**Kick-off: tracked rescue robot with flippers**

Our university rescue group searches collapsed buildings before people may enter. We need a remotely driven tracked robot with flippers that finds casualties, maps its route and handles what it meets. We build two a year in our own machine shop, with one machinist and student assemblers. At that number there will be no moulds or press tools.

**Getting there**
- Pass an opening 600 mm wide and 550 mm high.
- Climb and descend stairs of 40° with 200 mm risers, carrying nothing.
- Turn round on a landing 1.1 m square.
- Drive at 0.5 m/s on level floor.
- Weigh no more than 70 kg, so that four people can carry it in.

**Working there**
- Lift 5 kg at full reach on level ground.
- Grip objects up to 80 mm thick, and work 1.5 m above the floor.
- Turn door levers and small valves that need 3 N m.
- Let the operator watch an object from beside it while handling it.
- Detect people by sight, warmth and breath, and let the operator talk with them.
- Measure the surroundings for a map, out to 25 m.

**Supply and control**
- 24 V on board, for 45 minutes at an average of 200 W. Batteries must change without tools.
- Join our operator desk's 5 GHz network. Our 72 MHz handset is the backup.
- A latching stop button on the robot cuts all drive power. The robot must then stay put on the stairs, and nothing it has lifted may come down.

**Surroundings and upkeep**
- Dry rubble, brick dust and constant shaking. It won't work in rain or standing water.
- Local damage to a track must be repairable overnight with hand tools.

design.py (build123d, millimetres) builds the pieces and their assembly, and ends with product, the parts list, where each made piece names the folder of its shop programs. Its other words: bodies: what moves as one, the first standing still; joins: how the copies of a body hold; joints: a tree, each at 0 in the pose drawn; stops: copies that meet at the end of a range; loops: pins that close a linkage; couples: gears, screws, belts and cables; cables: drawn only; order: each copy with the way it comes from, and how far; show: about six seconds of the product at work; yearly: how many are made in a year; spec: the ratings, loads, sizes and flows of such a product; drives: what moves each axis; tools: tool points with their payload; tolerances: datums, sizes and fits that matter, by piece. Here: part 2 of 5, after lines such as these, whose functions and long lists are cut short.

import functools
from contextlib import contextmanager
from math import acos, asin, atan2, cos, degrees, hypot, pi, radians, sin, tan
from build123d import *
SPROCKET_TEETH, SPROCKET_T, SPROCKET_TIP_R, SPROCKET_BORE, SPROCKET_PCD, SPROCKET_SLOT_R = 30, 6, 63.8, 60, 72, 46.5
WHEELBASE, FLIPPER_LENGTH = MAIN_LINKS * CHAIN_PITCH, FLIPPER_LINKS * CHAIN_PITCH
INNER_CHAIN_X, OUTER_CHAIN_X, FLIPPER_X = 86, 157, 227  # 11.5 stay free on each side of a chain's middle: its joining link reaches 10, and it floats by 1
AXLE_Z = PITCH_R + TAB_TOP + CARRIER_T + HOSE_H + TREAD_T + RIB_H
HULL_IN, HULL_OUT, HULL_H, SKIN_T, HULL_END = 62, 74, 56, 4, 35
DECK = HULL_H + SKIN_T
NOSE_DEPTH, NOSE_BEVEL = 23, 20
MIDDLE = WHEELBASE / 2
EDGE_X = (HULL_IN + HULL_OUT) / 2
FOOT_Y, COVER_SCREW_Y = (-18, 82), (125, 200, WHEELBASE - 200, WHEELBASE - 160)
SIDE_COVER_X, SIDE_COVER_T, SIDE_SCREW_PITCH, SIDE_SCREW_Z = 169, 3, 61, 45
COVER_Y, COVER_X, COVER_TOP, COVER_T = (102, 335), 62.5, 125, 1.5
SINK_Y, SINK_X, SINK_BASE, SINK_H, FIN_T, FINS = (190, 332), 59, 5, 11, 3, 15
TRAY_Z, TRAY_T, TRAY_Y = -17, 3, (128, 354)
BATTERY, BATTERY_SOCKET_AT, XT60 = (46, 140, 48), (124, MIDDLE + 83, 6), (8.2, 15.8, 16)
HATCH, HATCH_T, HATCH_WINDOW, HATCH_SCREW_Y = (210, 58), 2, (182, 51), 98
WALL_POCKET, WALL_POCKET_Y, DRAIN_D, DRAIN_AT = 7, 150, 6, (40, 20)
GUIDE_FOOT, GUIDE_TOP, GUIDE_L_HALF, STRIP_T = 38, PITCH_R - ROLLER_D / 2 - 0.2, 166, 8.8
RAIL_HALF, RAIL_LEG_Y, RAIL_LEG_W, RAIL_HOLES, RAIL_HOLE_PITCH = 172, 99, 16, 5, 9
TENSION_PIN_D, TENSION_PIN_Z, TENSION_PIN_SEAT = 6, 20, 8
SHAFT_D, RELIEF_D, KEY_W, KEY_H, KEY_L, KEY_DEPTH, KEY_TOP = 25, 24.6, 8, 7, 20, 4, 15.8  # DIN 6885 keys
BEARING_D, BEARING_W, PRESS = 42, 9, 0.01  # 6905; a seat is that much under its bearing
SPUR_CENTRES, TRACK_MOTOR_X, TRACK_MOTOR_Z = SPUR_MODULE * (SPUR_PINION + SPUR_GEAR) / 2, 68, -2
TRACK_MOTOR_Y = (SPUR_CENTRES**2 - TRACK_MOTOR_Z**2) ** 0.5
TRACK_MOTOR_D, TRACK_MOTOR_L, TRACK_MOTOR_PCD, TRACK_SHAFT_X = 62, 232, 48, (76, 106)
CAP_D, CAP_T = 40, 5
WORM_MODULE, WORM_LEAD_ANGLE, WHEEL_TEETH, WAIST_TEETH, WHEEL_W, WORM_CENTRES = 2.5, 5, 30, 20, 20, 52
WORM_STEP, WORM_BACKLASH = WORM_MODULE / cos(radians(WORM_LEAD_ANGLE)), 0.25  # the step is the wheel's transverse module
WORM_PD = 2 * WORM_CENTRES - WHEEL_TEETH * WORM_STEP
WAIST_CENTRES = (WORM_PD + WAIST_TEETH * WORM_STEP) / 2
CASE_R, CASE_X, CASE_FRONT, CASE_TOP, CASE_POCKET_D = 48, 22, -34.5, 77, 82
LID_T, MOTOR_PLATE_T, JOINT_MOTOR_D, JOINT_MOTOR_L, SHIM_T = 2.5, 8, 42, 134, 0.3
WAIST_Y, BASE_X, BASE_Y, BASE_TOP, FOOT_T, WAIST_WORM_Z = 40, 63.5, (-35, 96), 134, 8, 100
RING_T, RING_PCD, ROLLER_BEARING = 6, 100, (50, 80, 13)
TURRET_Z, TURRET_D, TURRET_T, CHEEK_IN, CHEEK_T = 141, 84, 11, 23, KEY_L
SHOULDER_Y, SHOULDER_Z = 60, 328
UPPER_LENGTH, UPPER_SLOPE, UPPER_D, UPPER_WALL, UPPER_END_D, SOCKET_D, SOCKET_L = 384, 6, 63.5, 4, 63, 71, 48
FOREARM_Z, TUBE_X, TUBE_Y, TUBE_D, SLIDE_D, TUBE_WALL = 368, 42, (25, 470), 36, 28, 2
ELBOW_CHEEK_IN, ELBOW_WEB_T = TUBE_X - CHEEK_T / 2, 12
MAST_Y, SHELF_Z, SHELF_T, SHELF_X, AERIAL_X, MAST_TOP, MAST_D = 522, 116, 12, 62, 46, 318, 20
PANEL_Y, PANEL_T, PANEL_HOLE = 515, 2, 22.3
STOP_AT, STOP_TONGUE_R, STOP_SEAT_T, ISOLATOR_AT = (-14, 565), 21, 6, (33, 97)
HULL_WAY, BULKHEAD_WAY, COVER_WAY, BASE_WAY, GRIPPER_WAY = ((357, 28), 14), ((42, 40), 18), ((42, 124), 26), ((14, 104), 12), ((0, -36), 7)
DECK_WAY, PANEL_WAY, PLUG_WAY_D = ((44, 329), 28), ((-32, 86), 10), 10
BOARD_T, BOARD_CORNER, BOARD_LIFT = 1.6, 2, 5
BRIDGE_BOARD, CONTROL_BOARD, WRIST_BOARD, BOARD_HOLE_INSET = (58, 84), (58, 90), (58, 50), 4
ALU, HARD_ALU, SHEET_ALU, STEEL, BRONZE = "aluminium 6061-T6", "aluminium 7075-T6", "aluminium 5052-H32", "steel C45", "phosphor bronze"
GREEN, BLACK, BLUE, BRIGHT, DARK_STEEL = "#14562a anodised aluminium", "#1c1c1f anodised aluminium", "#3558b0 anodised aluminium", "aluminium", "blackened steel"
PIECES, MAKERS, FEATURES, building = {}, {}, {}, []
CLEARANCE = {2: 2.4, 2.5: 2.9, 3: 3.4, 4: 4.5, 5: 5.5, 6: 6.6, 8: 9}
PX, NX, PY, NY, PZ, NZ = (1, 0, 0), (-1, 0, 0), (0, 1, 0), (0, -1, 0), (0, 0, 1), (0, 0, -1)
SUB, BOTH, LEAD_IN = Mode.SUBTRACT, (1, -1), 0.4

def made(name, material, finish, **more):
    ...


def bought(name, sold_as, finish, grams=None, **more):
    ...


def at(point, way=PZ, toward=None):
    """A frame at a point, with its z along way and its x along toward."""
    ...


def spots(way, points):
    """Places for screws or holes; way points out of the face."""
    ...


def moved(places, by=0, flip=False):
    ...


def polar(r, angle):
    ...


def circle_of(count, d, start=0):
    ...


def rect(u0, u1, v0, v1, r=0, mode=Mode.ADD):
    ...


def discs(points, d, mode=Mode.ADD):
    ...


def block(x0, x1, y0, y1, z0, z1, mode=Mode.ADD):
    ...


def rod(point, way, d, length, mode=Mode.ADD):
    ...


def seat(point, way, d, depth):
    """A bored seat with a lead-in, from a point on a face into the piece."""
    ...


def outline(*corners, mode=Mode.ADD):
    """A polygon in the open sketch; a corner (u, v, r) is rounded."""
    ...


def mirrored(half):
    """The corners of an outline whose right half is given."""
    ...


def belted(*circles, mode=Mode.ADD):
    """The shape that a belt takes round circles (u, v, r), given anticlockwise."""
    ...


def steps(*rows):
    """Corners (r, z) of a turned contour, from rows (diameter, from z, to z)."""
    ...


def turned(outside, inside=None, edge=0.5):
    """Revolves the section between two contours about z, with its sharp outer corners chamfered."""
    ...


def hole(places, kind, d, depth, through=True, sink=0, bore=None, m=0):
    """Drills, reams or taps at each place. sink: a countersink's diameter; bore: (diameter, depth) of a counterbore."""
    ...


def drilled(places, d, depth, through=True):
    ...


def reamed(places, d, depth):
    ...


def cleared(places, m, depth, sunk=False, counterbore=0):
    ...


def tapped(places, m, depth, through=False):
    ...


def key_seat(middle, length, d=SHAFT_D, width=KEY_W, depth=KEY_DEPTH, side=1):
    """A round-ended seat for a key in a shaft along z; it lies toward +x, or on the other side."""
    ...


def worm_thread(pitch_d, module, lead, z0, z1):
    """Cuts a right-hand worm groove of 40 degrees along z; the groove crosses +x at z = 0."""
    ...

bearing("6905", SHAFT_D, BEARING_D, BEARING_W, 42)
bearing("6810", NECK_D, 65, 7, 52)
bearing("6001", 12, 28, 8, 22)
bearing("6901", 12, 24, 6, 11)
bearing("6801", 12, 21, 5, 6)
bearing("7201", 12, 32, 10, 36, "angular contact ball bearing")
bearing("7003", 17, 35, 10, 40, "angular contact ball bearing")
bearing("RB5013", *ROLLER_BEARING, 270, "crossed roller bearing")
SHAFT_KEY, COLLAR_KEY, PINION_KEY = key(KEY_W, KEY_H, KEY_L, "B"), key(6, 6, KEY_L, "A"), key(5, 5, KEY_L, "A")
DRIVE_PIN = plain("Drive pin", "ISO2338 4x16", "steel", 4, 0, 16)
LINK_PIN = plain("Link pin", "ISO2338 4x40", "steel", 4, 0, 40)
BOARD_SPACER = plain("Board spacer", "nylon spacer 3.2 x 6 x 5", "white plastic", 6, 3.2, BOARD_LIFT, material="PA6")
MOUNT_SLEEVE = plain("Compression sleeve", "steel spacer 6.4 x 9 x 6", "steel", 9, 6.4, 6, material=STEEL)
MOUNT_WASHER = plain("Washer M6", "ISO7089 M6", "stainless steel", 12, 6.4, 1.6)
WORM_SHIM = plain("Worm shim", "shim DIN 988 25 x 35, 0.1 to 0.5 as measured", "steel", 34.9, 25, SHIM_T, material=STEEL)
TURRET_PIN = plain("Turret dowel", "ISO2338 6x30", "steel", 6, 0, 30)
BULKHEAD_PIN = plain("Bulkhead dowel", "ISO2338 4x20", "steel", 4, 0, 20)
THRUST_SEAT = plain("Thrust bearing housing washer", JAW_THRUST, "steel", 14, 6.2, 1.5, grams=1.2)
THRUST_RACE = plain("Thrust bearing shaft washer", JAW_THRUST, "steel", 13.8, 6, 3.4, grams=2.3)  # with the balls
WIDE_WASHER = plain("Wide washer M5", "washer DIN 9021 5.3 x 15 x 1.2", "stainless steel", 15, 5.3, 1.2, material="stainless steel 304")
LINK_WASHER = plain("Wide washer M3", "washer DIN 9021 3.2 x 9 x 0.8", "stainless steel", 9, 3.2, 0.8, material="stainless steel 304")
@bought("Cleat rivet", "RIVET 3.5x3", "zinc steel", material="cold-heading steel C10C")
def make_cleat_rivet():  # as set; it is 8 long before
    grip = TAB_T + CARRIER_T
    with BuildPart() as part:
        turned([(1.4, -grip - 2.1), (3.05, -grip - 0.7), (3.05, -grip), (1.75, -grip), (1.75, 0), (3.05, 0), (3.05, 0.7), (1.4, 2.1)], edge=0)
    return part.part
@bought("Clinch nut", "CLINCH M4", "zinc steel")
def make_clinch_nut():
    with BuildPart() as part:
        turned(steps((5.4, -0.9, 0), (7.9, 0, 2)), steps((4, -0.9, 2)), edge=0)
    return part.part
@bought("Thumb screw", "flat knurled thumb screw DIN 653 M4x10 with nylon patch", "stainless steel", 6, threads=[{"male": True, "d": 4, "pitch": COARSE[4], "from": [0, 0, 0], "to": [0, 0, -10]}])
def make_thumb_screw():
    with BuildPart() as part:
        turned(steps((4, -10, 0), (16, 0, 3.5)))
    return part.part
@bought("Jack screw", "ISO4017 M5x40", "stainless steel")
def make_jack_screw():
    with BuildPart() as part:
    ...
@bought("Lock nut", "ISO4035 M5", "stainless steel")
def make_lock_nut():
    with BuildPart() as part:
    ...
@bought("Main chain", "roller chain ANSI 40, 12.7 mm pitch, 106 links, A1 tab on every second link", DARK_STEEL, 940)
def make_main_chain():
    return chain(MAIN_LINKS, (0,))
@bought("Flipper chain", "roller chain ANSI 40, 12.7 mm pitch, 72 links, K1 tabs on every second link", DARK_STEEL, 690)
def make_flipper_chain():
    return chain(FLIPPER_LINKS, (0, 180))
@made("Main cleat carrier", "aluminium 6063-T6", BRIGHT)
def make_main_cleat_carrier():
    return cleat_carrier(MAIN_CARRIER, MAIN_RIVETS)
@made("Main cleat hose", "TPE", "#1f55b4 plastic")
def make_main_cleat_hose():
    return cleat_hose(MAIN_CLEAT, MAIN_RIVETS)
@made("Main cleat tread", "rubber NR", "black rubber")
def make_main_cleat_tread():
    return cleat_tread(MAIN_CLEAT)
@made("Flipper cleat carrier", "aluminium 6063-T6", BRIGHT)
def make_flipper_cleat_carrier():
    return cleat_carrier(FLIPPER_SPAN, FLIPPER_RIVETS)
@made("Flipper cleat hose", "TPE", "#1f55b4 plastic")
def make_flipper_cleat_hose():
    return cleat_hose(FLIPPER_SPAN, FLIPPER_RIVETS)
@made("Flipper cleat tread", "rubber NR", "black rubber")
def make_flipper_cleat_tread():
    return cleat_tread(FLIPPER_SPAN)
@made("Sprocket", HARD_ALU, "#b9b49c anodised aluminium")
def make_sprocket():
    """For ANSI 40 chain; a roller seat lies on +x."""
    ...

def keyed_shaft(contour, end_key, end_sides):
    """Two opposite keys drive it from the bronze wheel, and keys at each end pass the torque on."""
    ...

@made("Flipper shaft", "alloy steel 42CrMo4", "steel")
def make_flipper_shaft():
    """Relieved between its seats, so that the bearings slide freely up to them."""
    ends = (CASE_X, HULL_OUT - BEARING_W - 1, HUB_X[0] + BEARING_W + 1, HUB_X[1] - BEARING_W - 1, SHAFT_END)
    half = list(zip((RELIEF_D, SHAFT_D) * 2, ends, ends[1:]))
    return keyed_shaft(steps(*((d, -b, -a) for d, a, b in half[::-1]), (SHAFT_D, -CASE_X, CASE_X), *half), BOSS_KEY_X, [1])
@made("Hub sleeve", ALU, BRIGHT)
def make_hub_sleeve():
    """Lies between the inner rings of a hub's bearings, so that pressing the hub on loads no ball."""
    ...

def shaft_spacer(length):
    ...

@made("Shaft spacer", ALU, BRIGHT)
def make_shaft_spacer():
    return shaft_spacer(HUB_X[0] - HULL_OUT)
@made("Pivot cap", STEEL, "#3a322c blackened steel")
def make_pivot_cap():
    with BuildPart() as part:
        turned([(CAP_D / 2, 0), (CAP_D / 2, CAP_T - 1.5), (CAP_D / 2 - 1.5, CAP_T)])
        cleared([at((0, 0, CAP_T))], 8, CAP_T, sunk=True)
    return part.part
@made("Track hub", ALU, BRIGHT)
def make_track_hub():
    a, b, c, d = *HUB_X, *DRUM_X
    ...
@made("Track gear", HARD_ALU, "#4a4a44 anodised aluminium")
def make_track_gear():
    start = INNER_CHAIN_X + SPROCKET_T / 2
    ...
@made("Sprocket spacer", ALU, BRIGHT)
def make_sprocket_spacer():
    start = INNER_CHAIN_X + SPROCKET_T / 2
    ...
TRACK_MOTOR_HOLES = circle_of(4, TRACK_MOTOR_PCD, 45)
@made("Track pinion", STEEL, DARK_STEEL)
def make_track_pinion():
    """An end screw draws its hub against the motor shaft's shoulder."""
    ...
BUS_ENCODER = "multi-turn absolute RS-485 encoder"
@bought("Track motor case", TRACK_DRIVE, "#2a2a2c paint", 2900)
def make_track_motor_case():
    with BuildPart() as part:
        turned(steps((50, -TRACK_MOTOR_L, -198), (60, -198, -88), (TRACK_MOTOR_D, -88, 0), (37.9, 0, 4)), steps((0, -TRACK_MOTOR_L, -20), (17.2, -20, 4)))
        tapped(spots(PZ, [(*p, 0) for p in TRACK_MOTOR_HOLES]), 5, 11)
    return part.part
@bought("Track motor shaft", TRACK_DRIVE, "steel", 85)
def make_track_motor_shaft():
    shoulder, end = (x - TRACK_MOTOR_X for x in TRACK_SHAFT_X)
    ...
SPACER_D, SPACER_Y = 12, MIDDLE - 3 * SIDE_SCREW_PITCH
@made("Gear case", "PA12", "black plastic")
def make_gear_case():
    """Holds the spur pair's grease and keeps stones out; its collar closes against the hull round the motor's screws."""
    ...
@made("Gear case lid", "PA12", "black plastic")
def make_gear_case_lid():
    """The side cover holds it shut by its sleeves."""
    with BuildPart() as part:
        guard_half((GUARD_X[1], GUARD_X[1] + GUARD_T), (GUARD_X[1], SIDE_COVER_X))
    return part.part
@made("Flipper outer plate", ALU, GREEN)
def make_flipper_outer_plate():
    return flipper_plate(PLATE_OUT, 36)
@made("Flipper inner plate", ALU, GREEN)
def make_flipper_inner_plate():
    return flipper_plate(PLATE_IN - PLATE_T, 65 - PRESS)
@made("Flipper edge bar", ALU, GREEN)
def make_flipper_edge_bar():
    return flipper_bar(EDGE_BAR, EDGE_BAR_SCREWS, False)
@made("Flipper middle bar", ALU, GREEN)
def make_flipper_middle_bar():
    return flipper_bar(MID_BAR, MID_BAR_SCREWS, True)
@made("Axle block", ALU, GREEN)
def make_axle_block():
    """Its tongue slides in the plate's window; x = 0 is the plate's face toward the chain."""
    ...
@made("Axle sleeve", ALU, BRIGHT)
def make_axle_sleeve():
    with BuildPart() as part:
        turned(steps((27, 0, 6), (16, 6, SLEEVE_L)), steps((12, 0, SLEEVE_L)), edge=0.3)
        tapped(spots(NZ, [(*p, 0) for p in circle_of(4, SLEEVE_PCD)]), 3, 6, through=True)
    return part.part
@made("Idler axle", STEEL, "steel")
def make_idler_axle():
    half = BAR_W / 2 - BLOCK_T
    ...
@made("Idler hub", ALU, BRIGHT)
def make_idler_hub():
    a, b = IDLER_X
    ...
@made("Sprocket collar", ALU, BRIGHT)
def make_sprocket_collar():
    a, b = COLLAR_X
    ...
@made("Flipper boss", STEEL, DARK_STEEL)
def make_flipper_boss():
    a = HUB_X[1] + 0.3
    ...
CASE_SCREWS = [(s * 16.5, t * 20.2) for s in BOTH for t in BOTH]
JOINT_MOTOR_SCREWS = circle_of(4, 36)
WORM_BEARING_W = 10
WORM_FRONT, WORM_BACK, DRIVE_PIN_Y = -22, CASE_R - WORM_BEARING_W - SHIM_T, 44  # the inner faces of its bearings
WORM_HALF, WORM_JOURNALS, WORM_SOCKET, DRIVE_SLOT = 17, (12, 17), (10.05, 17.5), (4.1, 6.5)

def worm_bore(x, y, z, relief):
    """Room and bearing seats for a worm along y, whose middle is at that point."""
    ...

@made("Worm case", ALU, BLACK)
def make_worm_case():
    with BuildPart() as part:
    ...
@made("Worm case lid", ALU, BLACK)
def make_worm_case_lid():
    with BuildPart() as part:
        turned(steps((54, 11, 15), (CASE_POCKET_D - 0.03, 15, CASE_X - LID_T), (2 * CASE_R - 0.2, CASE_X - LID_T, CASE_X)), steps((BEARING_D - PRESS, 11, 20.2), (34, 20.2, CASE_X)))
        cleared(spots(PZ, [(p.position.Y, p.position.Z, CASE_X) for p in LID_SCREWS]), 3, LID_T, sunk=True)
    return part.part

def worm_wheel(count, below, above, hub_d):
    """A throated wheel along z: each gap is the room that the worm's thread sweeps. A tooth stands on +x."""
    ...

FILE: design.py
WHEEL_SOLD_AS = "throated worm wheel, aluminium bronze CuAl10Fe5Ni5, module 2.5, {} teeth, for a one-start worm of 5 degrees, bore 25 with {}"


@bought("Worm wheel", WHEEL_SOLD_AS.format(WHEEL_TEETH, "two keyways"), "bronze", 620)
def make_worm_wheel():
    return worm_wheel(WHEEL_TEETH, 11, 11, 30)


@made("Worm", "alloy steel 42CrMo4", "steel")
def make_worm():
    (front, back), (socket, depth), tip, end = WORM_JOURNALS, WORM_SOCKET, WORM_FRONT - WORM_BEARING_W, CASE_R - 0.5
    with BuildPart() as part:
        turned(steps((front, tip, WORM_FRONT), (16, WORM_FRONT, -WORM_HALF), (WORM_PD + 2 * WORM_MODULE, -WORM_HALF, WORM_HALF), (22, WORM_HALF, WORM_BACK), (back, WORM_BACK, end)),
               steps((0, tip, end - depth), (socket, end - depth, end)))
        worm_thread(WORM_PD, WORM_MODULE, pi * WORM_STEP, -WORM_HALF, WORM_HALF)
        block(-10, 10, -DRIVE_SLOT[0] / 2, DRIVE_SLOT[0] / 2, end - DRIVE_SLOT[1], end, SUB)
    return part.part


def joint_motor_case():
    with BuildPart() as part:
        turned(steps((32, -JOINT_MOTOR_L, -110), (40, -110, -56), (JOINT_MOTOR_D, -56, 0), (24.95, 0, 2)), steps((0, -JOINT_MOTOR_L, -16), (10.2, -16, 2)))
        tapped(spots(PZ, [(*p, 0) for p in JOINT_MOTOR_SCREWS]), 4, 8)
    return part.part


def joint_motor_shaft():
    with BuildPart() as part:
        turned(steps((10, -15.9, 24)))
        rod((-5, 0, CASE_R + MOTOR_PLATE_T - DRIVE_PIN_Y), PX, 4, 10, SUB)
    return part.part


for kind, ratio in (("Joint", 66), ("Shoulder", 91)):
    sold_as = f"planetary gear motor 42 mm, 24 V 150 W brushed, {ratio}:1, 7000 rpm, cross-drilled shaft, with spring-applied brake 0.2 N m, {BUS_ENCODER} and suppression capacitors"
    bought(kind + " motor case", sold_as, "#3c3c40 paint", 870)(joint_motor_case)
    bought(kind + " motor shaft", sold_as, "steel", 23)(joint_motor_shaft)


def motor_holes(frame, counterbore=0):
    """The holes of a plate between a worm case and its motor; the frame lies on the case's face, with z toward the motor."""
    cleared([frame * at((*p, 0), NZ) for p in JOINT_MOTOR_SCREWS], 4, MOTOR_PLATE_T, sunk=True)
    cleared([frame * at((*p, MOTOR_PLATE_T)) for p in CASE_SCREWS], 5, MOTOR_PLATE_T, counterbore=counterbore)


def motor_face(centres):
    return at((0, CASE_R, centres), PY, PX)


# ======================================================================== Hull, drawn about the front axle

BULKHEAD_SCREWS = spots(PX, [(HULL_OUT, CASE_R + MOTOR_PLATE_T / 2, z) for z in (-26, 0, 26)])
BULKHEAD_PINS, BULKHEAD_SINK = spots(PX, [(HULL_OUT, CASE_R + MOTOR_PLATE_T / 2, s * 13) for s in BOTH]), 5.5
TRACK_MOTOR_SCREWS = spots(PX, [(HULL_OUT, TRACK_MOTOR_Y + y, TRACK_MOTOR_Z + z) for y, z in TRACK_MOTOR_HOLES])
SPACER_AT = [(y, t * SIDE_SCREW_Z) for y in (SPACER_Y, WHEELBASE - SPACER_Y) for t in BOTH]
TENSION_PIN_AT = [(MIDDLE + s * RAIL_LEG_Y, TENSION_PIN_Z) for s in BOTH]
GUIDE_SCREW_Y = [k * SIDE_SCREW_PITCH for k in range(-2, 3)]
GUIDE_AT = [(MIDDLE + y, t * SIDE_SCREW_Z) for y in GUIDE_SCREW_Y for t in BOTH]
HOLDER_AT = [(MIDDLE + s * 80, t * 21) for s in BOTH for t in BOTH]
HATCH_SCREWS = spots(PX, [(SIDE_COVER_X + SIDE_COVER_T, MIDDLE + s * HATCH_SCREW_Y, 0) for s in BOTH])
END_SCREW_Y = [*FOOT_Y, *(WHEELBASE - y for y in FOOT_Y)]
MID_SCREW_Y = sorted({*COVER_SCREW_Y, *(WHEELBASE - y for y in COVER_SCREW_Y[:1] + COVER_SCREW_Y[3:])})
FLOOR_SCREW_Y = [FOOT_Y[0], FOOT_Y[1], 200, WHEELBASE - 200, WHEELBASE - FOOT_Y[1], WHEELBASE - FOOT_Y[0]]
NOSE_SCREWS = spots(NY, [(s * EDGE_X, -HULL_END - NOSE_DEPTH, t * 28) for s in BOTH for t in BOTH])


def board_holes(size):
    return [(s * (size[0] / 2 - BOARD_HOLE_INSET), t * (size[1] / 2 - BOARD_HOLE_INSET)) for s in BOTH for t in BOTH]


def on(frames, points):
    return [f * Pos(*p) for f in frames for p in points]


# Where the boards and boxes sit; z points away from the plate that carries them
CONTROL_AT = [Pos(s * 30.5, 185, -HULL_H) for s in BOTH]
WRIST_BOARD_AT = [Pos(s * 30.5, 316, TRAY_Z + TRAY_T) for s in BOTH]
LOW_BRIDGE_AT = [Pos(s * 30, 249, DECK) for s in BOTH]
HIGH_BRIDGE_AT = [at((s * 30, 280, COVER_TOP), NZ, PX) for s in BOTH]
FACING_FRONT = Rot(0, 0, 180)
FLOOR_UNITS = {"Voltage regulator": [Pos(0, 84, -HULL_H)], "Ethernet switch": [Pos(0, 265, -HULL_H)], "Onboard computer": [Pos(0, 386, -HULL_H) * FACING_FRONT]}
TRAY_UNITS = {"Serial server": [Pos(s * 27, 168, TRAY_Z + TRAY_T) for s in BOTH], "Video server": [Pos(-16, 265, TRAY_Z + TRAY_T) * FACING_FRONT],
              "Inertial unit": [Pos(45, 265, TRAY_Z + TRAY_T) * FACING_FRONT]}
BAY_UNITS = {"Fuse block": [Pos(45, 378, DECK)], "Contactor": [Pos(46, 432, DECK)], "Fuse holder": [Pos(-46, 432, DECK)], "Battery manager": [Pos(-46, 378, DECK)]}
UNIT_SCREWS = [(0, -12), (0, 12)]
POST_AT = [(s * 57, y) for s in BOTH for y in (TRAY_Y[0] + 5, TRAY_Y[1] - 5)]


def unit_screws(units, thickness):
    return moved(on(sum(units.values(), []), UNIT_SCREWS), -thickness, flip=True)


@made("Hull side", ALU, GREEN)
def make_hull_side():
    with BuildPart() as part:
        with BuildSketch(Plane.YZ.offset(HULL_IN)):
            rect(-HULL_END, WHEELBASE + HULL_END, -HULL_H, HULL_H)
            discs([(0, 0), (WHEELBASE, 0)], 34, SUB)
            discs([(WHEELBASE - TRACK_MOTOR_Y, TRACK_MOTOR_Z)], TRACK_MOTOR_D + 1.5, SUB)  # the other track's motor goes in and out here
            discs([HULL_WAY[0]], HULL_WAY[1], SUB)
            rect(MIDDLE - 66, MIDDLE + 66, -21, 21, 8, SUB)
        extrude(amount=HULL_OUT - HULL_IN)
        for y in (0, WHEELBASE):
            seat((HULL_OUT, y, 0), NX, BEARING_D - PRESS, BEARING_W)
        seat((HULL_OUT, TRACK_MOTOR_Y, TRACK_MOTOR_Z), NX, 38, HULL_OUT - TRACK_MOTOR_X)
        with BuildSketch(Plane.YZ.offset(HULL_IN)):
            rect(WALL_POCKET_Y, WHEELBASE - WALL_POCKET_Y, -39, 39, 10)
        extrude(amount=WALL_POCKET, mode=SUB)
        rod((HULL_IN, TRACK_MOTOR_Y, TRACK_MOTOR_Z), PX, TRACK_MOTOR_D + 1.5, TRACK_MOTOR_X - HULL_IN, SUB)
        wall, both_ends = HULL_OUT - HULL_IN, lambda places: places + [Pos(0, WHEELBASE - 2 * p.position.Y, 0) * p for p in places]
        cleared(both_ends(BULKHEAD_SCREWS), 5, wall, counterbore=BULKHEAD_SINK)
        reamed(both_ends(BULKHEAD_PINS), 3.98, wall)
        cleared(TRACK_MOTOR_SCREWS, 5, wall, sunk=True)
        drilled([at((HULL_OUT, *BATTERY_SOCKET_AT[1:]), PX)], PLUG_WAY_D, wall - WALL_POCKET)
        drilled(spots(PX, [(HULL_OUT, *p) for p in TENSION_PIN_AT]), TENSION_PIN_D + 0.1, TENSION_PIN_SEAT, through=False)
        cleared(spots(NX, [(HULL_IN, *p) for p in SPACER_AT]), 5, wall, sunk=True)
        cleared(spots(NX, [(HULL_IN, *p) for p in GUIDE_AT]), 4, wall, sunk=True)
        tapped(spots(PX, [(HULL_OUT, *p) for p in HOLDER_AT]), 4, wall - WALL_POCKET, through=True)
        tapped(spots(PZ, [(EDGE_X, y, HULL_H) for y in END_SCREW_Y]) + spots(NZ, [(EDGE_X, y, -HULL_H) for y in FLOOR_SCREW_Y]), 5, 10)
        tapped(spots(PZ, [(EDGE_X, y, HULL_H) for y in MID_SCREW_Y]), 4, 8)
        tapped([at((EDGE_X, y, t * 28), way) for y, way in ((-HULL_END, NY), (WHEELBASE + HULL_END, PY)) for t in BOTH], 5, 11)
    return part.part


@made("Bulkhead", ALU, BRIGHT)
def make_bulkhead():
    with BuildPart() as part:
        with BuildSketch(Plane.XZ.offset(-CASE_R)):
            outline((HULL_IN, 1 - HULL_H), (HULL_IN, HULL_H - 1), (23, HULL_H - 1, 7), (23, CASE_TOP + 1, 2), (-23, CASE_TOP + 1, 2), (-23, HULL_H - 1, 7), (-HULL_IN, HULL_H - 1), (-HULL_IN, 1 - HULL_H))
            discs([(0, WORM_CENTRES)], 25, SUB)
            discs([BULKHEAD_WAY[0]], BULKHEAD_WAY[1], SUB)
            rect(-36, 36, -42, -4, 10, SUB)
        extrude(amount=-MOTOR_PLATE_T)
        motor_holes(motor_face(WORM_CENTRES))
        tapped([at((s * HULL_IN, p.position.Y, p.position.Z), (s, 0, 0)) for p in BULKHEAD_SCREWS for s in BOTH], 5, 10.5)
        hole([at((s * HULL_IN, p.position.Y, p.position.Z), (s, 0, 0)) for p in BULKHEAD_PINS for s in BOTH], "ream", 4, 9, through=False)
    return part.part


@made("Nose", ALU, "#1f7a38 anodised aluminium")
def make_nose():
    back, front = -HULL_END, -HULL_END - NOSE_DEPTH
    with BuildPart() as part:
        with BuildSketch(Plane.YZ):
            outline((back, DECK), (front + NOSE_BEVEL, DECK), (front, DECK - NOSE_BEVEL), (front, NOSE_BEVEL - DECK), (front + NOSE_BEVEL, -DECK), (back, -DECK))
        extrude(amount=HULL_OUT, both=True)
        with BuildSketch(Plane.XZ.offset(HULL_END)):
            rect(-60, 60, -38, 38, 9)
        extrude(amount=NOSE_DEPTH - 4, mode=SUB)
        cleared(NOSE_SCREWS, 5, NOSE_DEPTH, counterbore=12)
    return part.part


@made("Floor", SHEET_ALU, GREEN)
def make_floor():
    with BuildPart() as part:
        with BuildSketch(Plane.XY.offset(-DECK)):
            rect(-HULL_OUT, HULL_OUT, 0.2 - HULL_END, WHEELBASE + HULL_END - 0.2, 1)
            discs([(s * DRAIN_AT[0], y) for s in BOTH for y in (DRAIN_AT[1], WHEELBASE - DRAIN_AT[1], TRAY_Y[0], TRAY_Y[1] - 20)], DRAIN_D, SUB)
        extrude(amount=SKIN_T)
        cleared(spots(NZ, [(s * EDGE_X, y, -DECK) for y in FLOOR_SCREW_Y for s in BOTH]), 5, SKIN_T, sunk=True)
        cleared(spots(NZ, [(*p, -DECK) for p in POST_AT]), 4, SKIN_T, sunk=True)
        cleared(unit_screws(FLOOR_UNITS, SKIN_T), 3, SKIN_T, sunk=True)
        tapped(on(CONTROL_AT, board_holes(CONTROL_BOARD)), 3, SKIN_T, through=True)
    return part.part


MAST_CHEEK_X, MAST_CHEEK_T, MAST_FOOT_Y, SHELF_SCREW_Y = 56, 8, (462, 484, 506), (494, 507)
MAST_FOOT_SCREWS = spots(NZ, [(s * MAST_CHEEK_X, y, HULL_H) for y in MAST_FOOT_Y for s in BOTH])


@made("Deck", SHEET_ALU, BLACK)
def make_deck():
    with BuildPart() as part:
        with BuildSketch(Plane.XY.offset(HULL_H)):
            rect(-HULL_OUT, HULL_OUT, 0.2 - HULL_END, WHEELBASE + HULL_END - 0.2, 1)
            rect(-27, 27, -HULL_END - 10, 180, 3, SUB)
            rect(-24, 24, WHEELBASE - CASE_R - MOTOR_PLATE_T - JOINT_MOTOR_L - 1, WHEELBASE + HULL_END + 10, 3, SUB)
            rect(-27, 27, WHEELBASE - CASE_R - MOTOR_PLATE_T - 4, WHEELBASE - CASE_R + 4, 2, SUB)
            rect(-52, 52, 150, 204, 6, SUB)
            for s in BOTH:
                discs([(s * DECK_WAY[0][0], DECK_WAY[0][1])], DECK_WAY[1], SUB)
                rect(s * 36, s * 58, 2, 40, 6, SUB)
        extrude(amount=SKIN_T)
        cleared(spots(PZ, [(s * EDGE_X, y, DECK) for y in END_SCREW_Y[2:] for s in BOTH]), 5, SKIN_T, sunk=True)
        cleared(spots(PZ, [(s * EDGE_X, y, DECK) for y in FOOT_Y for s in BOTH]), 5, SKIN_T)
        cleared(spots(PZ, [(s * EDGE_X, y, DECK) for y in COVER_SCREW_Y for s in BOTH]), 4, SKIN_T)
        cleared(spots(PZ, [(s * EDGE_X, y, DECK) for y in MID_SCREW_Y if y not in COVER_SCREW_Y for s in BOTH]), 4, SKIN_T, sunk=True)
        cleared(MAST_FOOT_SCREWS, 4, SKIN_T, sunk=True)
        cleared(unit_screws(BAY_UNITS, SKIN_T), 3, SKIN_T, sunk=True)
        tapped(on(LOW_BRIDGE_AT, board_holes(BRIDGE_BOARD)), 3, SKIN_T, through=True)
    return part.part


@made("Side cover", SHEET_ALU, GREEN)
def make_side_cover():
    with BuildPart() as part:
        with BuildSketch(Plane.YZ.offset(SIDE_COVER_X)):
            rect(46, WHEELBASE - 46, -53, 53, 4)
            with Locations((MIDDLE, 0)):
                RectangleRounded(*HATCH_WINDOW, 3, mode=SUB)
        extrude(amount=SIDE_COVER_T)
        cleared(spots(PX, [(SIDE_COVER_X + SIDE_COVER_T, *p) for p in SPACER_AT]), 5, SIDE_COVER_T)
        cleared(spots(PX, [(SIDE_COVER_X + SIDE_COVER_T, *p) for p in GUIDE_AT]), 4, SIDE_COVER_T)
        drilled(spots(PX, [(SIDE_COVER_X + SIDE_COVER_T, *p) for p in TENSION_PIN_AT]), TENSION_PIN_D + 0.2, SIDE_COVER_T)
        drilled(HATCH_SCREWS, 5.4, SIDE_COVER_T)
    return part.part


@made("Battery hatch", SHEET_ALU, "#b4b09c anodised aluminium")
def make_battery_hatch():
    """The name plate between the flippers; the battery comes out behind it, and it shuts the tension pins in."""
    with BuildPart() as part:
        with BuildSketch(Plane.YZ.offset(SIDE_COVER_X + SIDE_COVER_T)):
            with Locations((MIDDLE, 0)):
                RectangleRounded(*HATCH, 2)
        extrude(amount=HATCH_T)
        cleared(moved(HATCH_SCREWS, HATCH_T), 4, HATCH_T)
    return part.part


@bought("Battery pad", "self-adhesive EPDM foam pad 120 x 40 x 4.5", "black rubber", 3, material="EPDM foam")
def make_battery_pad():  # squeezed by a third
    with BuildPart() as part:
        block(SIDE_COVER_X - 1.5, SIDE_COVER_X + SIDE_COVER_T, MIDDLE - 60, MIDDLE + 60, -20, 20)
    return part.part


def post(d, length, m):
    with BuildPart() as part:
        turned(steps((d, 0, length)))
        tapped([at((0, 0, length), PZ), at((0, 0, 0), NZ)], m, 2.4 * m)
    return part.part


@made("Cover spacer", ALU, BRIGHT)
def make_cover_spacer():
    return post(SPACER_D, SIDE_COVER_X - HULL_OUT, 5)


@made("Tray post", ALU, BRIGHT)
def make_tray_post():
    return post(8, HULL_H + TRAY_Z, 4)


GUIDE_T, RAIL_X = INNER_CHAIN_X + SPROCKET_T / 2 - HULL_OUT, (INNER_CHAIN_X + SPROCKET_T / 2, OUTER_CHAIN_X - SPROCKET_T / 2)
RAIL_POST_AT = [(s * RAIL_LEG_Y, SIDE_SCREW_Z) for s in BOTH]


def guide_back(thickness):
    with BuildSketch(Plane.YZ) as back:
        rect(-GUIDE_L_HALF + 14, GUIDE_L_HALF - 14, GUIDE_FOOT, GUIDE_TOP - 3, 2)
    extrude(back.sketch, thickness)


@made("Chain guide", "HDPE", "black plastic")
def make_chain_guide():
    """Its back lies on x = 0; the rollers of the chain's lower run carry the robot on its rib."""
    half, top = GUIDE_L_HALF, GUIDE_TOP
    with BuildPart() as part:
        guide_back(GUIDE_T - SPROCKET_T)
        with BuildSketch(Plane.YZ.offset(GUIDE_T - SPROCKET_T)):
            outline((-half, GUIDE_FOOT, 2), (half, GUIDE_FOOT, 2), (half, top - 3), (half - 12, top), (12 - half, top), (-half, top - 3))
        extrude(amount=SPROCKET_T)
        tapped(spots(NX, [(0, y, SIDE_SCREW_Z) for y in GUIDE_SCREW_Y]), 4, GUIDE_T, through=True)
    return part.part


@made("Rail strip", "HDPE", "black plastic")
def make_rail_strip():
    """The tension rails slide up and down between two of these."""
    with BuildPart() as part:
        guide_back(STRIP_T)
        tapped(spots(NX, [(0, y, SIDE_SCREW_Z) for y in GUIDE_SCREW_Y]), 4, STRIP_T, through=True)
    return part.part


@made("Tension rail", HARD_ALU, BRIGHT)
def make_tension_rail():
    """Carries the upper run's rollers. Each leg is pinned in the hole that takes the slack out; the two may differ by one hole."""
    holes = [TENSION_PIN_Z - k * RAIL_HOLE_PITCH for k in range(RAIL_HOLES)]
    a, b, foot = RAIL_LEG_Y - RAIL_LEG_W / 2, RAIL_LEG_Y + RAIL_LEG_W / 2, holes[-1] - 7
    with BuildPart() as part:
        with BuildSketch(Plane.YZ):
            outline(*mirrored([(RAIL_HALF - 12, GUIDE_TOP, 20), (RAIL_HALF, GUIDE_TOP - 6, 3), (RAIL_HALF, GUIDE_FOOT + 6, 2), (b, GUIDE_FOOT - 2, 7), (b, foot, 4), (a, foot, 4), (a, GUIDE_FOOT + 4, 12)]))
        extrude(amount=SPROCKET_T)
        drilled(spots(PX, [(SPROCKET_T, s * RAIL_LEG_Y, z) for s in BOTH for z in holes]), TENSION_PIN_D + 0.3, SPROCKET_T)
        cleared(spots(PX, [(SPROCKET_T, *p) for p in RAIL_POST_AT]), 5, SPROCKET_T, sunk=True)
    return part.part


@made("Rail post", ALU, BRIGHT)
def make_rail_post():
    return post(SPACER_D, RAIL_X[1] - RAIL_X[0], 5)


@made("Tension pin", "stainless steel 304", "stainless steel")
def make_tension_pin():
    """One of the hatch's screws, turned into its end, draws it out."""
    end = SIDE_COVER_X + SIDE_COVER_T - 0.2
    with BuildPart() as part:
        turned(steps((TENSION_PIN_D, HULL_OUT - TENSION_PIN_SEAT + 0.2, end)), edge=0.4)
        tapped([at((0, 0, end))], 4, 6)
    return part.part


@made("Battery holder", "PA12", "black plastic")
def make_battery_holder():
    """A sleeve on the hull's side, which the hatch closes; its ends are cut back for the fingers, and the pack's socket stands beside it."""
    (_, length, height), (x, y, z), (wide, high, deep) = BATTERY, BATTERY_SOCKET_AT, XT60
    stop = SIDE_COVER_X - BATTERY[0] - 0.1
    with BuildPart() as part:
        with BuildSketch(Plane.YZ.offset(HULL_OUT)):
            rect(MIDDLE - 90, MIDDLE + 90, -height / 2 - 3, height / 2 + 3, 4)
        extrude(amount=4)
        with BuildSketch(Plane.YZ.offset(HULL_OUT)):
            rect(MIDDLE - length / 2 - 3, MIDDLE + length / 2 + 3, -height / 2 - 3, height / 2 + 3, 3)
        extrude(amount=SIDE_COVER_X - HULL_OUT - 1)
        block(HULL_OUT, x - 2, MIDDLE + length / 2, y + wide / 2 + 2, z - high / 2 - 2, z + high / 2 + 2)
        block(x - deep, x, y - wide / 2 - 0.15, y + wide / 2 + 0.15, z - high / 2 - 0.15, z + high / 2 + 0.15, SUB)
        block(HULL_OUT, x, y - wide / 2, y + wide / 2, z - high / 2 + 1, z + high / 2 - 1, SUB)
        block(stop, SIDE_COVER_X, MIDDLE - length / 2 - 0.8, MIDDLE + length / 2 + 0.8, -height / 2 - 0.8, height / 2 + 0.8, SUB)
        block(HULL_OUT, stop, MIDDLE - length / 2 + 1, MIDDLE + length / 2 - 1, -height / 2 + 2, height / 2 - 2, SUB)
        with BuildSketch(Plane.XZ.offset(-MIDDLE)):
            rect(stop + 18, SIDE_COVER_X + 20, -16, 16, 10)
        extrude(amount=length, both=True, mode=SUB)
        cleared(spots(PX, [(HULL_OUT + 4, *p) for p in HOLDER_AT]), 4, 4)
    return part.part


@bought("Battery socket", "XT60 connector, 60 A, shrouded", "#d8b21c plastic", 4, material="PA6")
def make_battery_socket():
    """Its mouth lies on z = 0."""
    wide, high, deep = XT60
    with BuildPart() as part:
        block(-wide / 2, wide / 2, -high / 2, high / 2, -deep, 0)
        block(0.8 - wide / 2, wide / 2 - 0.8, 0.8 - high / 2, high / 2 - 0.8, -deep / 2, 0, SUB)
    return part.part


@bought("Battery", "lithium-polymer pack 6S 22.2 V 4.5 Ah with protection, thermistor and XT60 plug", "#27407a plastic", 650)
def make_battery():
    with BuildPart() as part:
        with BuildSketch(Plane.XZ):
            rect(-BATTERY[0], 0, -BATTERY[2] / 2, BATTERY[2] / 2, 1)
        extrude(amount=BATTERY[1] / 2, both=True)
    return part.part


@made("Electronics tray", SHEET_ALU, BRIGHT)
def make_electronics_tray():
    with BuildPart() as part:
        with BuildSketch(Plane.XY.offset(TRAY_Z)):
            rect(-61.5, 61.5, *TRAY_Y, 3)
            rect(-50, 50, 212, 236, 6, SUB)
            rect(-50, 50, TRAY_Y[1] - 12, TRAY_Y[1] + 12, 3, SUB)
        extrude(amount=TRAY_T)
        cleared(spots(PZ, [(*p, TRAY_Z + TRAY_T) for p in POST_AT]), 4, TRAY_T)
        cleared(unit_screws(TRAY_UNITS, TRAY_T), 3, TRAY_T)
        tapped(on(WRIST_BOARD_AT, board_holes(WRIST_BOARD)), 3, TRAY_T, through=True)
    return part.part


SINK_SCREWS = spots(NZ, [(s * 48, y, COVER_TOP - COVER_T) for s in BOTH for y in (SINK_Y[0] + 10, SINK_Y[1] - 8)])


@made("Deck cover", SHEET_ALU, "#1c1c1f paint")
def make_deck_cover():
    t, r = COVER_T, COVER_T
    with BuildPart() as part:
        with BuildSketch(Plane.XZ.offset(-COVER_Y[0])):
            half = [(HULL_OUT, DECK), (HULL_OUT, DECK + t), (COVER_X, DECK + t, r), (COVER_X, COVER_TOP, r + t)]
            inner = [(COVER_X - t, COVER_TOP - t, r), (COVER_X - t, DECK, r + t)]
            outline(*mirrored(half), *mirrored(inner[::-1])[::-1])
        extrude(amount=COVER_Y[0] - COVER_Y[1])
        with BuildSketch(Plane.XY.offset(COVER_TOP)):
            for x, y in board_holes(BRIDGE_BOARD):
                discs([(f.position.X + x, f.position.Y + y) for f in HIGH_BRIDGE_AT], CLEARANCE[3])
            discs([COVER_WAY[0]], COVER_WAY[1])
            discs([(p.position.X, p.position.Y) for p in SINK_SCREWS], CLEARANCE[3])
        extrude(amount=-t, mode=SUB)
        cleared(spots(PZ, [(s * EDGE_X, y, DECK + t) for y in COVER_SCREW_Y for s in BOTH]), 4, t)
    return part.part


@made("Heat sink", ALU, "#55565a anodised aluminium")
def make_heat_sink():
    pitch = (2 * SINK_X - FIN_T) / (FINS - 1)
    with BuildPart() as part:
        block(-SINK_X, SINK_X, *SINK_Y, COVER_TOP, COVER_TOP + SINK_H)
        with BuildSketch(Plane.XY.offset(COVER_TOP + SINK_BASE + 2)):
            with Locations((0, sum(SINK_Y) / 2)), GridLocations(pitch, 1, FINS - 1, 1):
                Rectangle(pitch - FIN_T, SINK_Y[1] - SINK_Y[0] + 2)
        extrude(amount=SINK_H, mode=SUB)
        tapped(moved(SINK_SCREWS, -COVER_T) + on(HIGH_BRIDGE_AT, board_holes(BRIDGE_BOARD)), 3, 4.8)
    return part.part


def bare_board(size):
    with BuildPart() as part:
        with BuildSketch():
            RectangleRounded(*size, BOARD_CORNER)
            discs(board_holes(size), 3.2, SUB)
        extrude(amount=BOARD_T)
    return part.part


@made("Bridge board", "FR4", "green plastic")
def make_bridge_board():
    return bare_board(BRIDGE_BOARD)


@made("Control board", "FR4", "green plastic")
def make_control_board():
    return bare_board(CONTROL_BOARD)


@made("Wrist driver board", "FR4", "green plastic")
def make_wrist_driver_board():
    return bare_board(WRIST_BOARD)


@bought("Thermal pad", "silicone thermal gap pad 36 x 60 x 5, 3 W/mK", "#8fa6c4 rubber", 22, material="silicone")
def make_thermal_pad():
    with BuildPart() as part:
        block(-18, 18, -30, 30, 0, BOARD_LIFT)
    return part.part


SOCKETS = {}
SOCKET_SIZES = {"N": (11.9, 8.3, 16), "P": (7, 7, 12), "T": (9, 8, 0)}  # width, height and pitch of an RJ45 jack (IEC 60603-7), a round plug's socket and a shrouded terminal


def unit(name, sold_as, finish, grams, size, kinds):
    """Enters a boxed unit in the parts list. It stands on z = 0 on two M3 threads; its sockets face +y, or its terminals up."""
    (w, l, h), spread, pitches = size, lambda span, n: [0.9 * span * ((k + 0.5) / n - 0.5) for k in range(n)], [SOCKET_SIZES[kind][2] for kind in kinds]
    if "T" in kinds:
        columns = 1 + (len(kinds) > 3)
        SOCKETS[name] = [Pos(x, y, h - 6) for y in spread(l, len(kinds) // columns) for x in spread(w, columns)]
    else:
        SOCKETS[name] = [at((sum(pitches[:k]) + (pitch - sum(pitches)) / 2, l / 2 - 6, 0.6 * h), PY, PX) for k, pitch in enumerate(pitches)]

    def make():
        with BuildPart() as part:
            with BuildSketch():
                RectangleRounded(w, l, 2)
            extrude(amount=h)
            for place, kind in zip(moved(SOCKETS[name], 3), kinds):
                with Locations(place):
                    Box(*SOCKET_SIZES[kind][:2], 6, mode=SUB)
            tapped(spots(NZ, [(*p, 0) for p in UNIT_SCREWS]), 3, 6)
        return part.part

    bought(name, sold_as, finish, grams)(make)


unit("Ethernet switch", "Ethernet switch, 5 ports with passive PoE, 12 V 3 W", "#40444c paint", 180, (98, 58, 24), "NNNNNP")
unit("Onboard computer", "single-board computer in case, 12 V 8 W", "#70747a paint", 160, (90, 58, 21), "PNP")
unit("Serial server", "RS-232 serial device server, 2 ports on RJ45, 12 V 2 W", "#b8b8b0 paint", 190, (51, 76, 22), "NNN")
unit("Video server", "video server, 4 channels with audio, 12 V 6 W", "#30343a paint", 260, (86, 48, 28), "NPPPP")
unit("Inertial unit", "inertial measurement unit, RS-232, 12 V 0.5 W", "#d2691e plastic", 30, (28, 40, 16), "PP")
unit("Voltage regulator", "DC/DC converter 24 V to 12 V 8 A", "aluminium", 150, (90, 46, 20), "PPPPPPP")
unit("Contactor", "DC contactor 100 A, 24 V coil with diode", "black plastic", 190, (32, 42, 28), "TTTT")
unit("Fuse block", "blade fuse block, 8 ways on two buses, with fuses of 40, 40, 20, 15, 5, 5, 5 and 2 A", "black plastic", 90, (34, 62, 28), "T" * 10)
unit("Fuse holder", "fuse holder with 80 A MIDI fuse", "#c8a21c plastic", 45, (24, 44, 22), "TT")
unit("Battery manager", "battery management unit for two 6S packs, 24 V 100 A", "#2c6a3c plastic", 110, (32, 46, 20), "TTTT")

# ======================================================================== Mast, drawn about the front axle

SHELF_TOP = SHELF_Z + SHELF_T
SHELF_SCREWS = spots(PZ, [(s * MAST_CHEEK_X, y, SHELF_TOP) for y in SHELF_SCREW_Y for s in BOTH])
PANEL_SCREWS = spots(PY, [(s * MAST_CHEEK_X, PANEL_Y + PANEL_T, z) for z in (84, 100) for s in BOTH])
SCANNER_SCREWS = [(-18, -12), (-18, 12)]
SENSOR_SHELF = 14


@made("Mast cheek", ALU, BRIGHT)
def make_mast_cheek():
    with BuildPart() as part:
        with BuildSketch(Plane.YZ):
            outline((455, DECK), (PANEL_Y, DECK), (PANEL_Y, SHELF_Z), (486, SHELF_Z, 3), (455, DECK + 22, 5))
            discs([(494, 88)], 14, SUB)
            discs([(473, 80)], 7, SUB)
        extrude(amount=MAST_CHEEK_T / 2, both=True)
        tapped(spots(NZ, [(0, y, DECK) for y in MAST_FOOT_Y]) + spots(PZ, [(0, y, SHELF_Z) for y in SHELF_SCREW_Y]), 4, 9.5)
        tapped(spots(PY, [(0, PANEL_Y, z) for z in (84, 100)]), 3, 7)
    return part.part


@made("Mast shelf", ALU, BRIGHT)
def make_mast_shelf():
    """The stop button stands upright on its tongue, behind the mast."""
    (x, y), r, wide, back = STOP_AT, STOP_TONGUE_R, SHELF_X + 4, MAST_Y + 20
    with BuildPart() as part:
        with BuildSketch(Plane.XY.offset(SHELF_Z)):
            outline((-wide, 488, 4), (wide, 488, 4), (wide, back, 4), (x + r, back, 6), (x + r, y + r, r - 1), (x - r, y + r, r - 1), (x - r, back, 6), (-wide, back, 4))
            discs([STOP_AT], PANEL_HOLE, SUB)
            rect(-40, 40, 478, 505, 8, SUB)
            discs([(s * 21, MAST_Y) for s in BOTH], 12, SUB)
        extrude(amount=SHELF_T)
        rod((x, y, SHELF_Z), PZ, 2 * r - 6, SHELF_T - STOP_SEAT_T, SUB)
        seat((0, MAST_Y, SHELF_TOP), NZ, MAST_D + 0.05, 6)
        cleared(SHELF_SCREWS, 4, SHELF_T, counterbore=4)
        cleared([at((0, MAST_Y, SHELF_Z), NZ)], 6, SHELF_T - 6, sunk=True)
        tapped(spots(PZ, [(s * AERIAL_X, MAST_Y + 3, SHELF_TOP) for s in BOTH]), 8, SHELF_T, through=True)
    return part.part


@made("Switch panel", SHEET_ALU, BRIGHT)
def make_switch_panel():
    with BuildPart() as part:
        with BuildSketch(Plane.XZ.offset(-PANEL_Y)):
            rect(-SHELF_X + 1, SHELF_X - 1, DECK + 1, SHELF_Z - 0.5, 2)
            rect(-CASE_X - 1, CASE_X + 1, DECK - 5, CASE_TOP - 2, 2, SUB)
            discs([ISOLATOR_AT], PANEL_HOLE, SUB)
            discs([PANEL_WAY[0]], PANEL_WAY[1], SUB)
        extrude(amount=-PANEL_T)
        cleared(PANEL_SCREWS, 3, PANEL_T)
    return part.part


@bought("Stop button", "emergency stop button 22 mm with 40 mm mushroom, latching, 2 NC contacts, 24 V 3 A", "#c0281e plastic", 45)
def make_stop_button():
    with BuildPart() as part:
        turned([*steps((22, -28, 0), (28, 0, 4), (16, 4, 11)), (20, 13), (20, 20), (17, 23), (8, 25)])
    return part.part


@bought("Isolator", "rotary battery isolator switch 22 mm, 24 V 100 A", "black plastic", 60)
def make_isolator():
    with BuildPart() as part:
        turned(steps((22, -26, 0), (28, 0, 5)))
        block(-10, 10, -2.5, 2.5, 5, 15)
    return part.part


def panel_nut(m):
    with BuildPart() as part:
        with BuildSketch():
            RegularPolygon(m / 2 + 3, 8, major_radius=False)
            Circle(m / 2, mode=SUB)
        extrude(amount=4)
    return part.part


def thread(m, pitch, male, z0, z1):
    return [{"male": male, "d": m, "pitch": pitch, "from": [0, 0, z0], "to": [0, 0, z1]}]

PIECES["Stop button"]["threads"], PIECES["Isolator"]["threads"] = thread(22, 1, True, 0, -28), thread(22, 1, True, 0, -26)
bought("Panel nut", "panel nut M22 x 1", "black plastic", 3, threads=thread(22, 1, False, 0, 4))(lambda: panel_nut(22))


@made("Mast", ALU, BLACK)
def make_mast():
    return post(MAST_D, MAST_TOP - SHELF_TOP + 6, 6)


@made("Sensor mount", "PA12", "black plastic")
def make_sensor_mount():
    """Stands on the mast's top, which is z = 0: a shelf for the scanner, with a guard beside it."""
    with BuildPart() as part:
        with BuildSketch(Plane.XY):
            rect(-36, 20, -20, 20, 4)
        extrude(amount=SENSOR_SHELF)
        turned(steps((27, -14, 0)), steps((MAST_D + 0.3, -14, 0)), edge=0)
        with BuildSketch(Plane.YZ.offset(13)):
            outline((-14, 0), (20, 0), (20, 30, 4), (-14, 30, 4))
        extrude(amount=7)
        block(-32, -12, -8, 8, 0, 9, SUB)
        hole([at((0, 0, SENSOR_SHELF))], "drill", 9.2, SENSOR_SHELF, bore=(13, 8))
        cleared(spots(NZ, [(*p, 0) for p in SCANNER_SCREWS]), 3, SENSOR_SHELF)
    return part.part


@bought("Laser scanner", "laser scanner, 30 m, 270 degrees, 12 V 4 W", "black plastic", 150)
def make_laser_scanner():
    with BuildPart() as part:
        with BuildSketch():
            RectangleRounded(46, 44, 4)
        extrude(amount=28)
        turned([(21, 28), (21, 31), (18, 33), (20, 50), (22, 50), (22, 55)])
        tapped(spots(NZ, [(x + 11, y, 0) for x, y in SCANNER_SCREWS]), 3, 7)
    return part.part


@bought("Camera", "CCD board camera in case 26 x 26, 12 V 1.2 W", "black plastic", 28)
def make_camera():
    """Its face lies on z = 0, and its lens points along z."""
    with BuildPart() as part:
        with BuildSketch():
            RectangleRounded(26, 26, 2)
        extrude(amount=-16)
        turned(steps((14, 0, 6)), steps((0, 0, 5), (9, 5, 6)), edge=0.3)
    return part.part


@bought("Rod antenna", "5 GHz access point with omnidirectional antenna, 630 mW, 12 V 6 W", "white plastic", 240, threads=thread(8, 1.25, True, 0, -10))
def make_rod_antenna():
    with BuildPart() as part:
        turned([*steps((8, -10, 0), (25, 0, 254), (28, 254, 258)), (11, 260)])
    return part.part


@bought("Backup receiver", "72 MHz radio control receiver in tube with whip antenna, 5 V", "white plastic", 110, threads=thread(8, 1.25, True, 0, -10))
def make_backup_receiver():
    with BuildPart() as part:
        turned([*steps((8, -10, 0), (34, 0, 136), (36, 136, 141)), (7, 146), (5, 153), (1.5, 154), (1.5, 196)])
    return part.part


# ======================================================================== Arm base and turret, drawn about the front axle

WAIST_CASE = Pos(0, WAIST_Y, WAIST_WORM_Z) * Rot(0, -90, 0)  # the worm drive's frame
SEAT_Z = BASE_TOP - ROLLER_BEARING[2]
RING_SCREWS = circle_of(6, RING_PCD)
FOOT_SCREWS = spots(PZ, [(s * EDGE_X, y, DECK + FOOT_T) for y in FOOT_Y for s in BOTH])
FRONT_T, FRONT_ROWS = 3, (84, BASE_TOP - 3)
FRONT_SCREWS = spots(NY, [(x, BASE_Y[0] - FRONT_T, z) for s in BOTH for x, z in ((s * 59, FRONT_ROWS[0]), (s * 59, FRONT_ROWS[1]), (s * 19, FRONT_ROWS[1]))])
SPEAKER_SCREWS = spots(NY, [(s * 19, BASE_Y[0] - FRONT_T, FRONT_ROWS[0]) for s in BOTH])
FRONT_CAMERA = (-40, 106)
CHEEK_SCREW_Y, CHEEK_SCREW_Z = [WAIST_Y + k * 24 for k in (-1, 0, 1)], TURRET_Z + TURRET_T / 2
CHEEK_PIN_Y = [WAIST_Y + s * 12 for s in BOTH]
MOTOR_RECESS, MOTOR_RECESS_R = (-13.5, WAIST_WORM_Z + 24), 4.5
WAIST_WHEEL_Z = (WAIST_WORM_Z - 11, WAIST_WORM_Z + 16)


@made("Arm base", ALU, BLACK)
def make_arm_base():
    with BuildPart() as part:
        block(-HULL_OUT, HULL_OUT, *BASE_Y, DECK, DECK + FOOT_T)
        block(-BASE_X, BASE_X, *BASE_Y, DECK, BASE_TOP)
        block(-25, 25, *BASE_Y, DECK, CASE_TOP + 2, SUB)
        with BuildSketch(Plane.XY.offset(DECK)):
            rect(-55, 55, BASE_Y[0] - 20, -8, 8.5)
        extrude(amount=BASE_TOP - 6 - DECK, mode=SUB)
        with BuildSketch(Plane.XZ.offset(-BASE_Y[1])):
            rect(-HULL_OUT - 10, MOTOR_RECESS[0], DECK - 10, MOTOR_RECESS[1], MOTOR_RECESS_R)
        extrude(amount=BASE_Y[1] - WAIST_Y - CASE_R, mode=SUB)
        with BuildSketch(Plane.XY.offset(DECK)):
            rect(36, 57, -20, 76, 8.5)
        extrude(amount=56, mode=SUB)
        seat((0, WAIST_Y, BASE_TOP), NZ, *ROLLER_BEARING[1:])
        rod((0, WAIST_Y, WAIST_WHEEL_Z[0] - CAP_T - 2), PZ, 66, BASE_TOP, SUB)
        worm_bore(-WAIST_CENTRES, WAIST_Y, WAIST_WORM_Z, CASE_FRONT)
        cleared(FOOT_SCREWS, 5, FOOT_T)
        drilled([at((BASE_X, *BASE_WAY[0]), PX)], BASE_WAY[1], 7)
        tapped(spots(PZ, [(x, WAIST_Y + y, BASE_TOP) for x, y in RING_SCREWS]), 6, 12)
        tapped([WAIST_CASE * motor_face(WAIST_CENTRES) * Pos(*p) for p in CASE_SCREWS], 5, 10)
        tapped(moved(FRONT_SCREWS, -FRONT_T), 3, 7)
    return part.part


@made("Base front", SHEET_ALU, BLACK)
def make_base_front():
    with BuildPart() as part:
        with BuildSketch(Plane.XZ.offset(-BASE_Y[0])):
            rect(-BASE_X, BASE_X, DECK + 0.5, BASE_TOP + 6, 2)
            discs([FRONT_CAMERA], 14.4, SUB)
            with Locations((-15, 108)), GridLocations(6.5, 6.5, 3, 3):  # for the speaker
                Circle(1.75, mode=SUB)
        extrude(amount=FRONT_T)
        cleared(FRONT_SCREWS + SPEAKER_SCREWS, 3, FRONT_T)
    return part.part


@bought("Speaker", "speaker with microphone in case, 8 ohm 2 W", "black plastic", 45)
def make_speaker():
    with BuildPart() as part:
        block(-24, 24, BASE_Y[0], BASE_Y[0] + 18, FRONT_ROWS[0] - 4, FRONT_ROWS[0] + 36)
        tapped(moved(SPEAKER_SCREWS, -FRONT_T), 3, 6)
    return part.part


@made("Waist motor plate", ALU, BRIGHT)
def make_waist_motor_plate():
    with BuildPart() as part:
        with BuildSketch():
            RectangleRounded(46, 50, 3)
            Circle(12.5, mode=SUB)
        extrude(amount=MOTOR_PLATE_T)
        motor_holes(Location())
    return part.part


@bought("Waist wheel", WHEEL_SOLD_AS.format(WAIST_TEETH, "a keyway"), "bronze", 260)
def make_waist_wheel():
    return worm_wheel(WAIST_TEETH, *(abs(z - WAIST_WORM_Z) for z in WAIST_WHEEL_Z), 36)


@made("Waist clamp ring", STEEL, "steel")
def make_waist_clamp_ring():
    with BuildPart() as part:
        turned(steps((56, WAIST_WHEEL_Z[1], SEAT_Z)), steps((SHAFT_D + 0.1, WAIST_WHEEL_Z[1], SEAT_Z)))
    return part.part


@made("Waist bearing ring", ALU, BLACK)
def make_waist_bearing_ring():
    """It bears on the bearing's split outer ring only, and so clamps it."""
    with BuildPart() as part:
        turned(steps((79.6, BASE_TOP, BASE_TOP + 0.2), (116, BASE_TOP + 0.2, BASE_TOP + RING_T)), steps((70, BASE_TOP, BASE_TOP + RING_T)))
        cleared(spots(PZ, [(*p, BASE_TOP + RING_T) for p in RING_SCREWS]), 6, RING_T, sunk=True)
    return part.part


@made("Waist spindle", HARD_ALU, BLACK)
def make_waist_spindle():
    """Its keyway lies toward +x; the cheeks seat on the two flats of its head."""
    foot = WAIST_WHEEL_Z[0] + 0.3
    with BuildPart() as part:
        turned(steps((SHAFT_D, foot, SEAT_Z + 0.3), (ROLLER_BEARING[0], SEAT_Z + 0.3, BASE_TOP), (56, BASE_TOP, TURRET_Z - 0.5), (TURRET_D, TURRET_Z - 0.5, TURRET_Z + TURRET_T)))
        for s in BOTH:
            block(s * CHEEK_IN, s * 50, -50, 50, TURRET_Z - 1, TURRET_Z + TURRET_T, SUB)
        key_seat(WAIST_WORM_Z + 2, KEY_L + KEY_W)
        tapped([at((0, 0, foot), NZ)], 8, 17)
        tapped([at((s * CHEEK_IN, y - WAIST_Y, CHEEK_SCREW_Z), (s, 0, 0)) for y in CHEEK_SCREW_Y for s in BOTH], 6, 17)
        hole([at((s * CHEEK_IN, y - WAIST_Y, CHEEK_SCREW_Z), (s, 0, 0)) for y in CHEEK_PIN_Y for s in BOTH], "ream", 6, 11, through=False)
    return part.part


@made("Turret cheek", HARD_ALU, BLACK)
def make_turret_cheek():
    """Drawn about the shoulder's axis; its keyways point up and down."""
    y, z = WAIST_Y - SHOULDER_Y, AXLE_Z + TURRET_Z - SHOULDER_Z
    with BuildPart() as part:
        with BuildSketch(Plane.YZ):
            belted((y - 27, z + 6, 6), (y + 27, z + 6, 6), (0, 0, 23))
            belted((y - 6, z + 28, 8), (y + 14, z + 28, 8), (-5, -33, 7), mode=SUB)
            rect(-30, 30, FOREARM_Z - TUBE_D / 2 - 1 - SHOULDER_Z, 30, mode=SUB)  # the folded forearm lies over it
        extrude(amount=CHEEK_T / 2, both=True)
        seat((CHEEK_T / 2, 0, 0), NX, SHAFT_D + 0.02, CHEEK_T)
        block(-CHEEK_T, CHEEK_T, -KEY_W / 2, KEY_W / 2, -KEY_TOP, KEY_TOP, SUB)
        cleared(spots(PX, [(CHEEK_T / 2, v - SHOULDER_Y, z + TURRET_T / 2) for v in CHEEK_SCREW_Y]), 6, CHEEK_T)
        reamed(spots(PX, [(CHEEK_T / 2, v - SHOULDER_Y, z + TURRET_T / 2) for v in CHEEK_PIN_Y]), 5.98, CHEEK_T)
    return part.part


def joint_shaft(cheek_in):
    half = cheek_in + CHEEK_T - 0.2
    return keyed_shaft(steps((SHAFT_D, -half, half)), cheek_in + CHEEK_T / 2, BOTH)


@made("Shoulder shaft", "alloy steel 42CrMo4", "steel")
def make_shoulder_shaft():
    return joint_shaft(CHEEK_IN)


@made("Elbow shaft", "alloy steel 42CrMo4", "steel")
def make_elbow_shaft():
    return joint_shaft(ELBOW_CHEEK_IN)


@made("Elbow spacer", ALU, BLACK)
def make_elbow_spacer():
    return shaft_spacer(ELBOW_CHEEK_IN - 20)


# ======================================================================== Upper arm

TUBE_SCREW_Z = SOCKET_L - 14
UPPER_TUBE_L = UPPER_LENGTH - 2 * (CASE_R + MOTOR_PLATE_T)


def radial(d, z, angles):
    return [at((*polar(d / 2, a), z), (*polar(1, a), 0)) for a in angles]


SOCKET_ANGLES = range(30, 360, 60)
TUBE_WAY = radial(UPPER_D, UPPER_TUBE_L / 2, [0])[0]
CLIPS = [at((s * UPPER_D / 2, 0, z), (s, 0, 0), NY) for s, z in ((1, 70), (1, 180), (-1, 140), (-1, 180))]


@made("Tube socket", ALU, BLACK)
def make_tube_socket():
    with BuildPart() as part:
        turned(steps((SOCKET_D, 0, SOCKET_L)), steps((25, 0, MOTOR_PLATE_T), (UPPER_END_D + 0.03, MOTOR_PLATE_T, SOCKET_L)))
        motor_holes(Location(), counterbore=5)
        cleared(radial(SOCKET_D, TUBE_SCREW_Z, SOCKET_ANGLES), 4, 5)
    return part.part
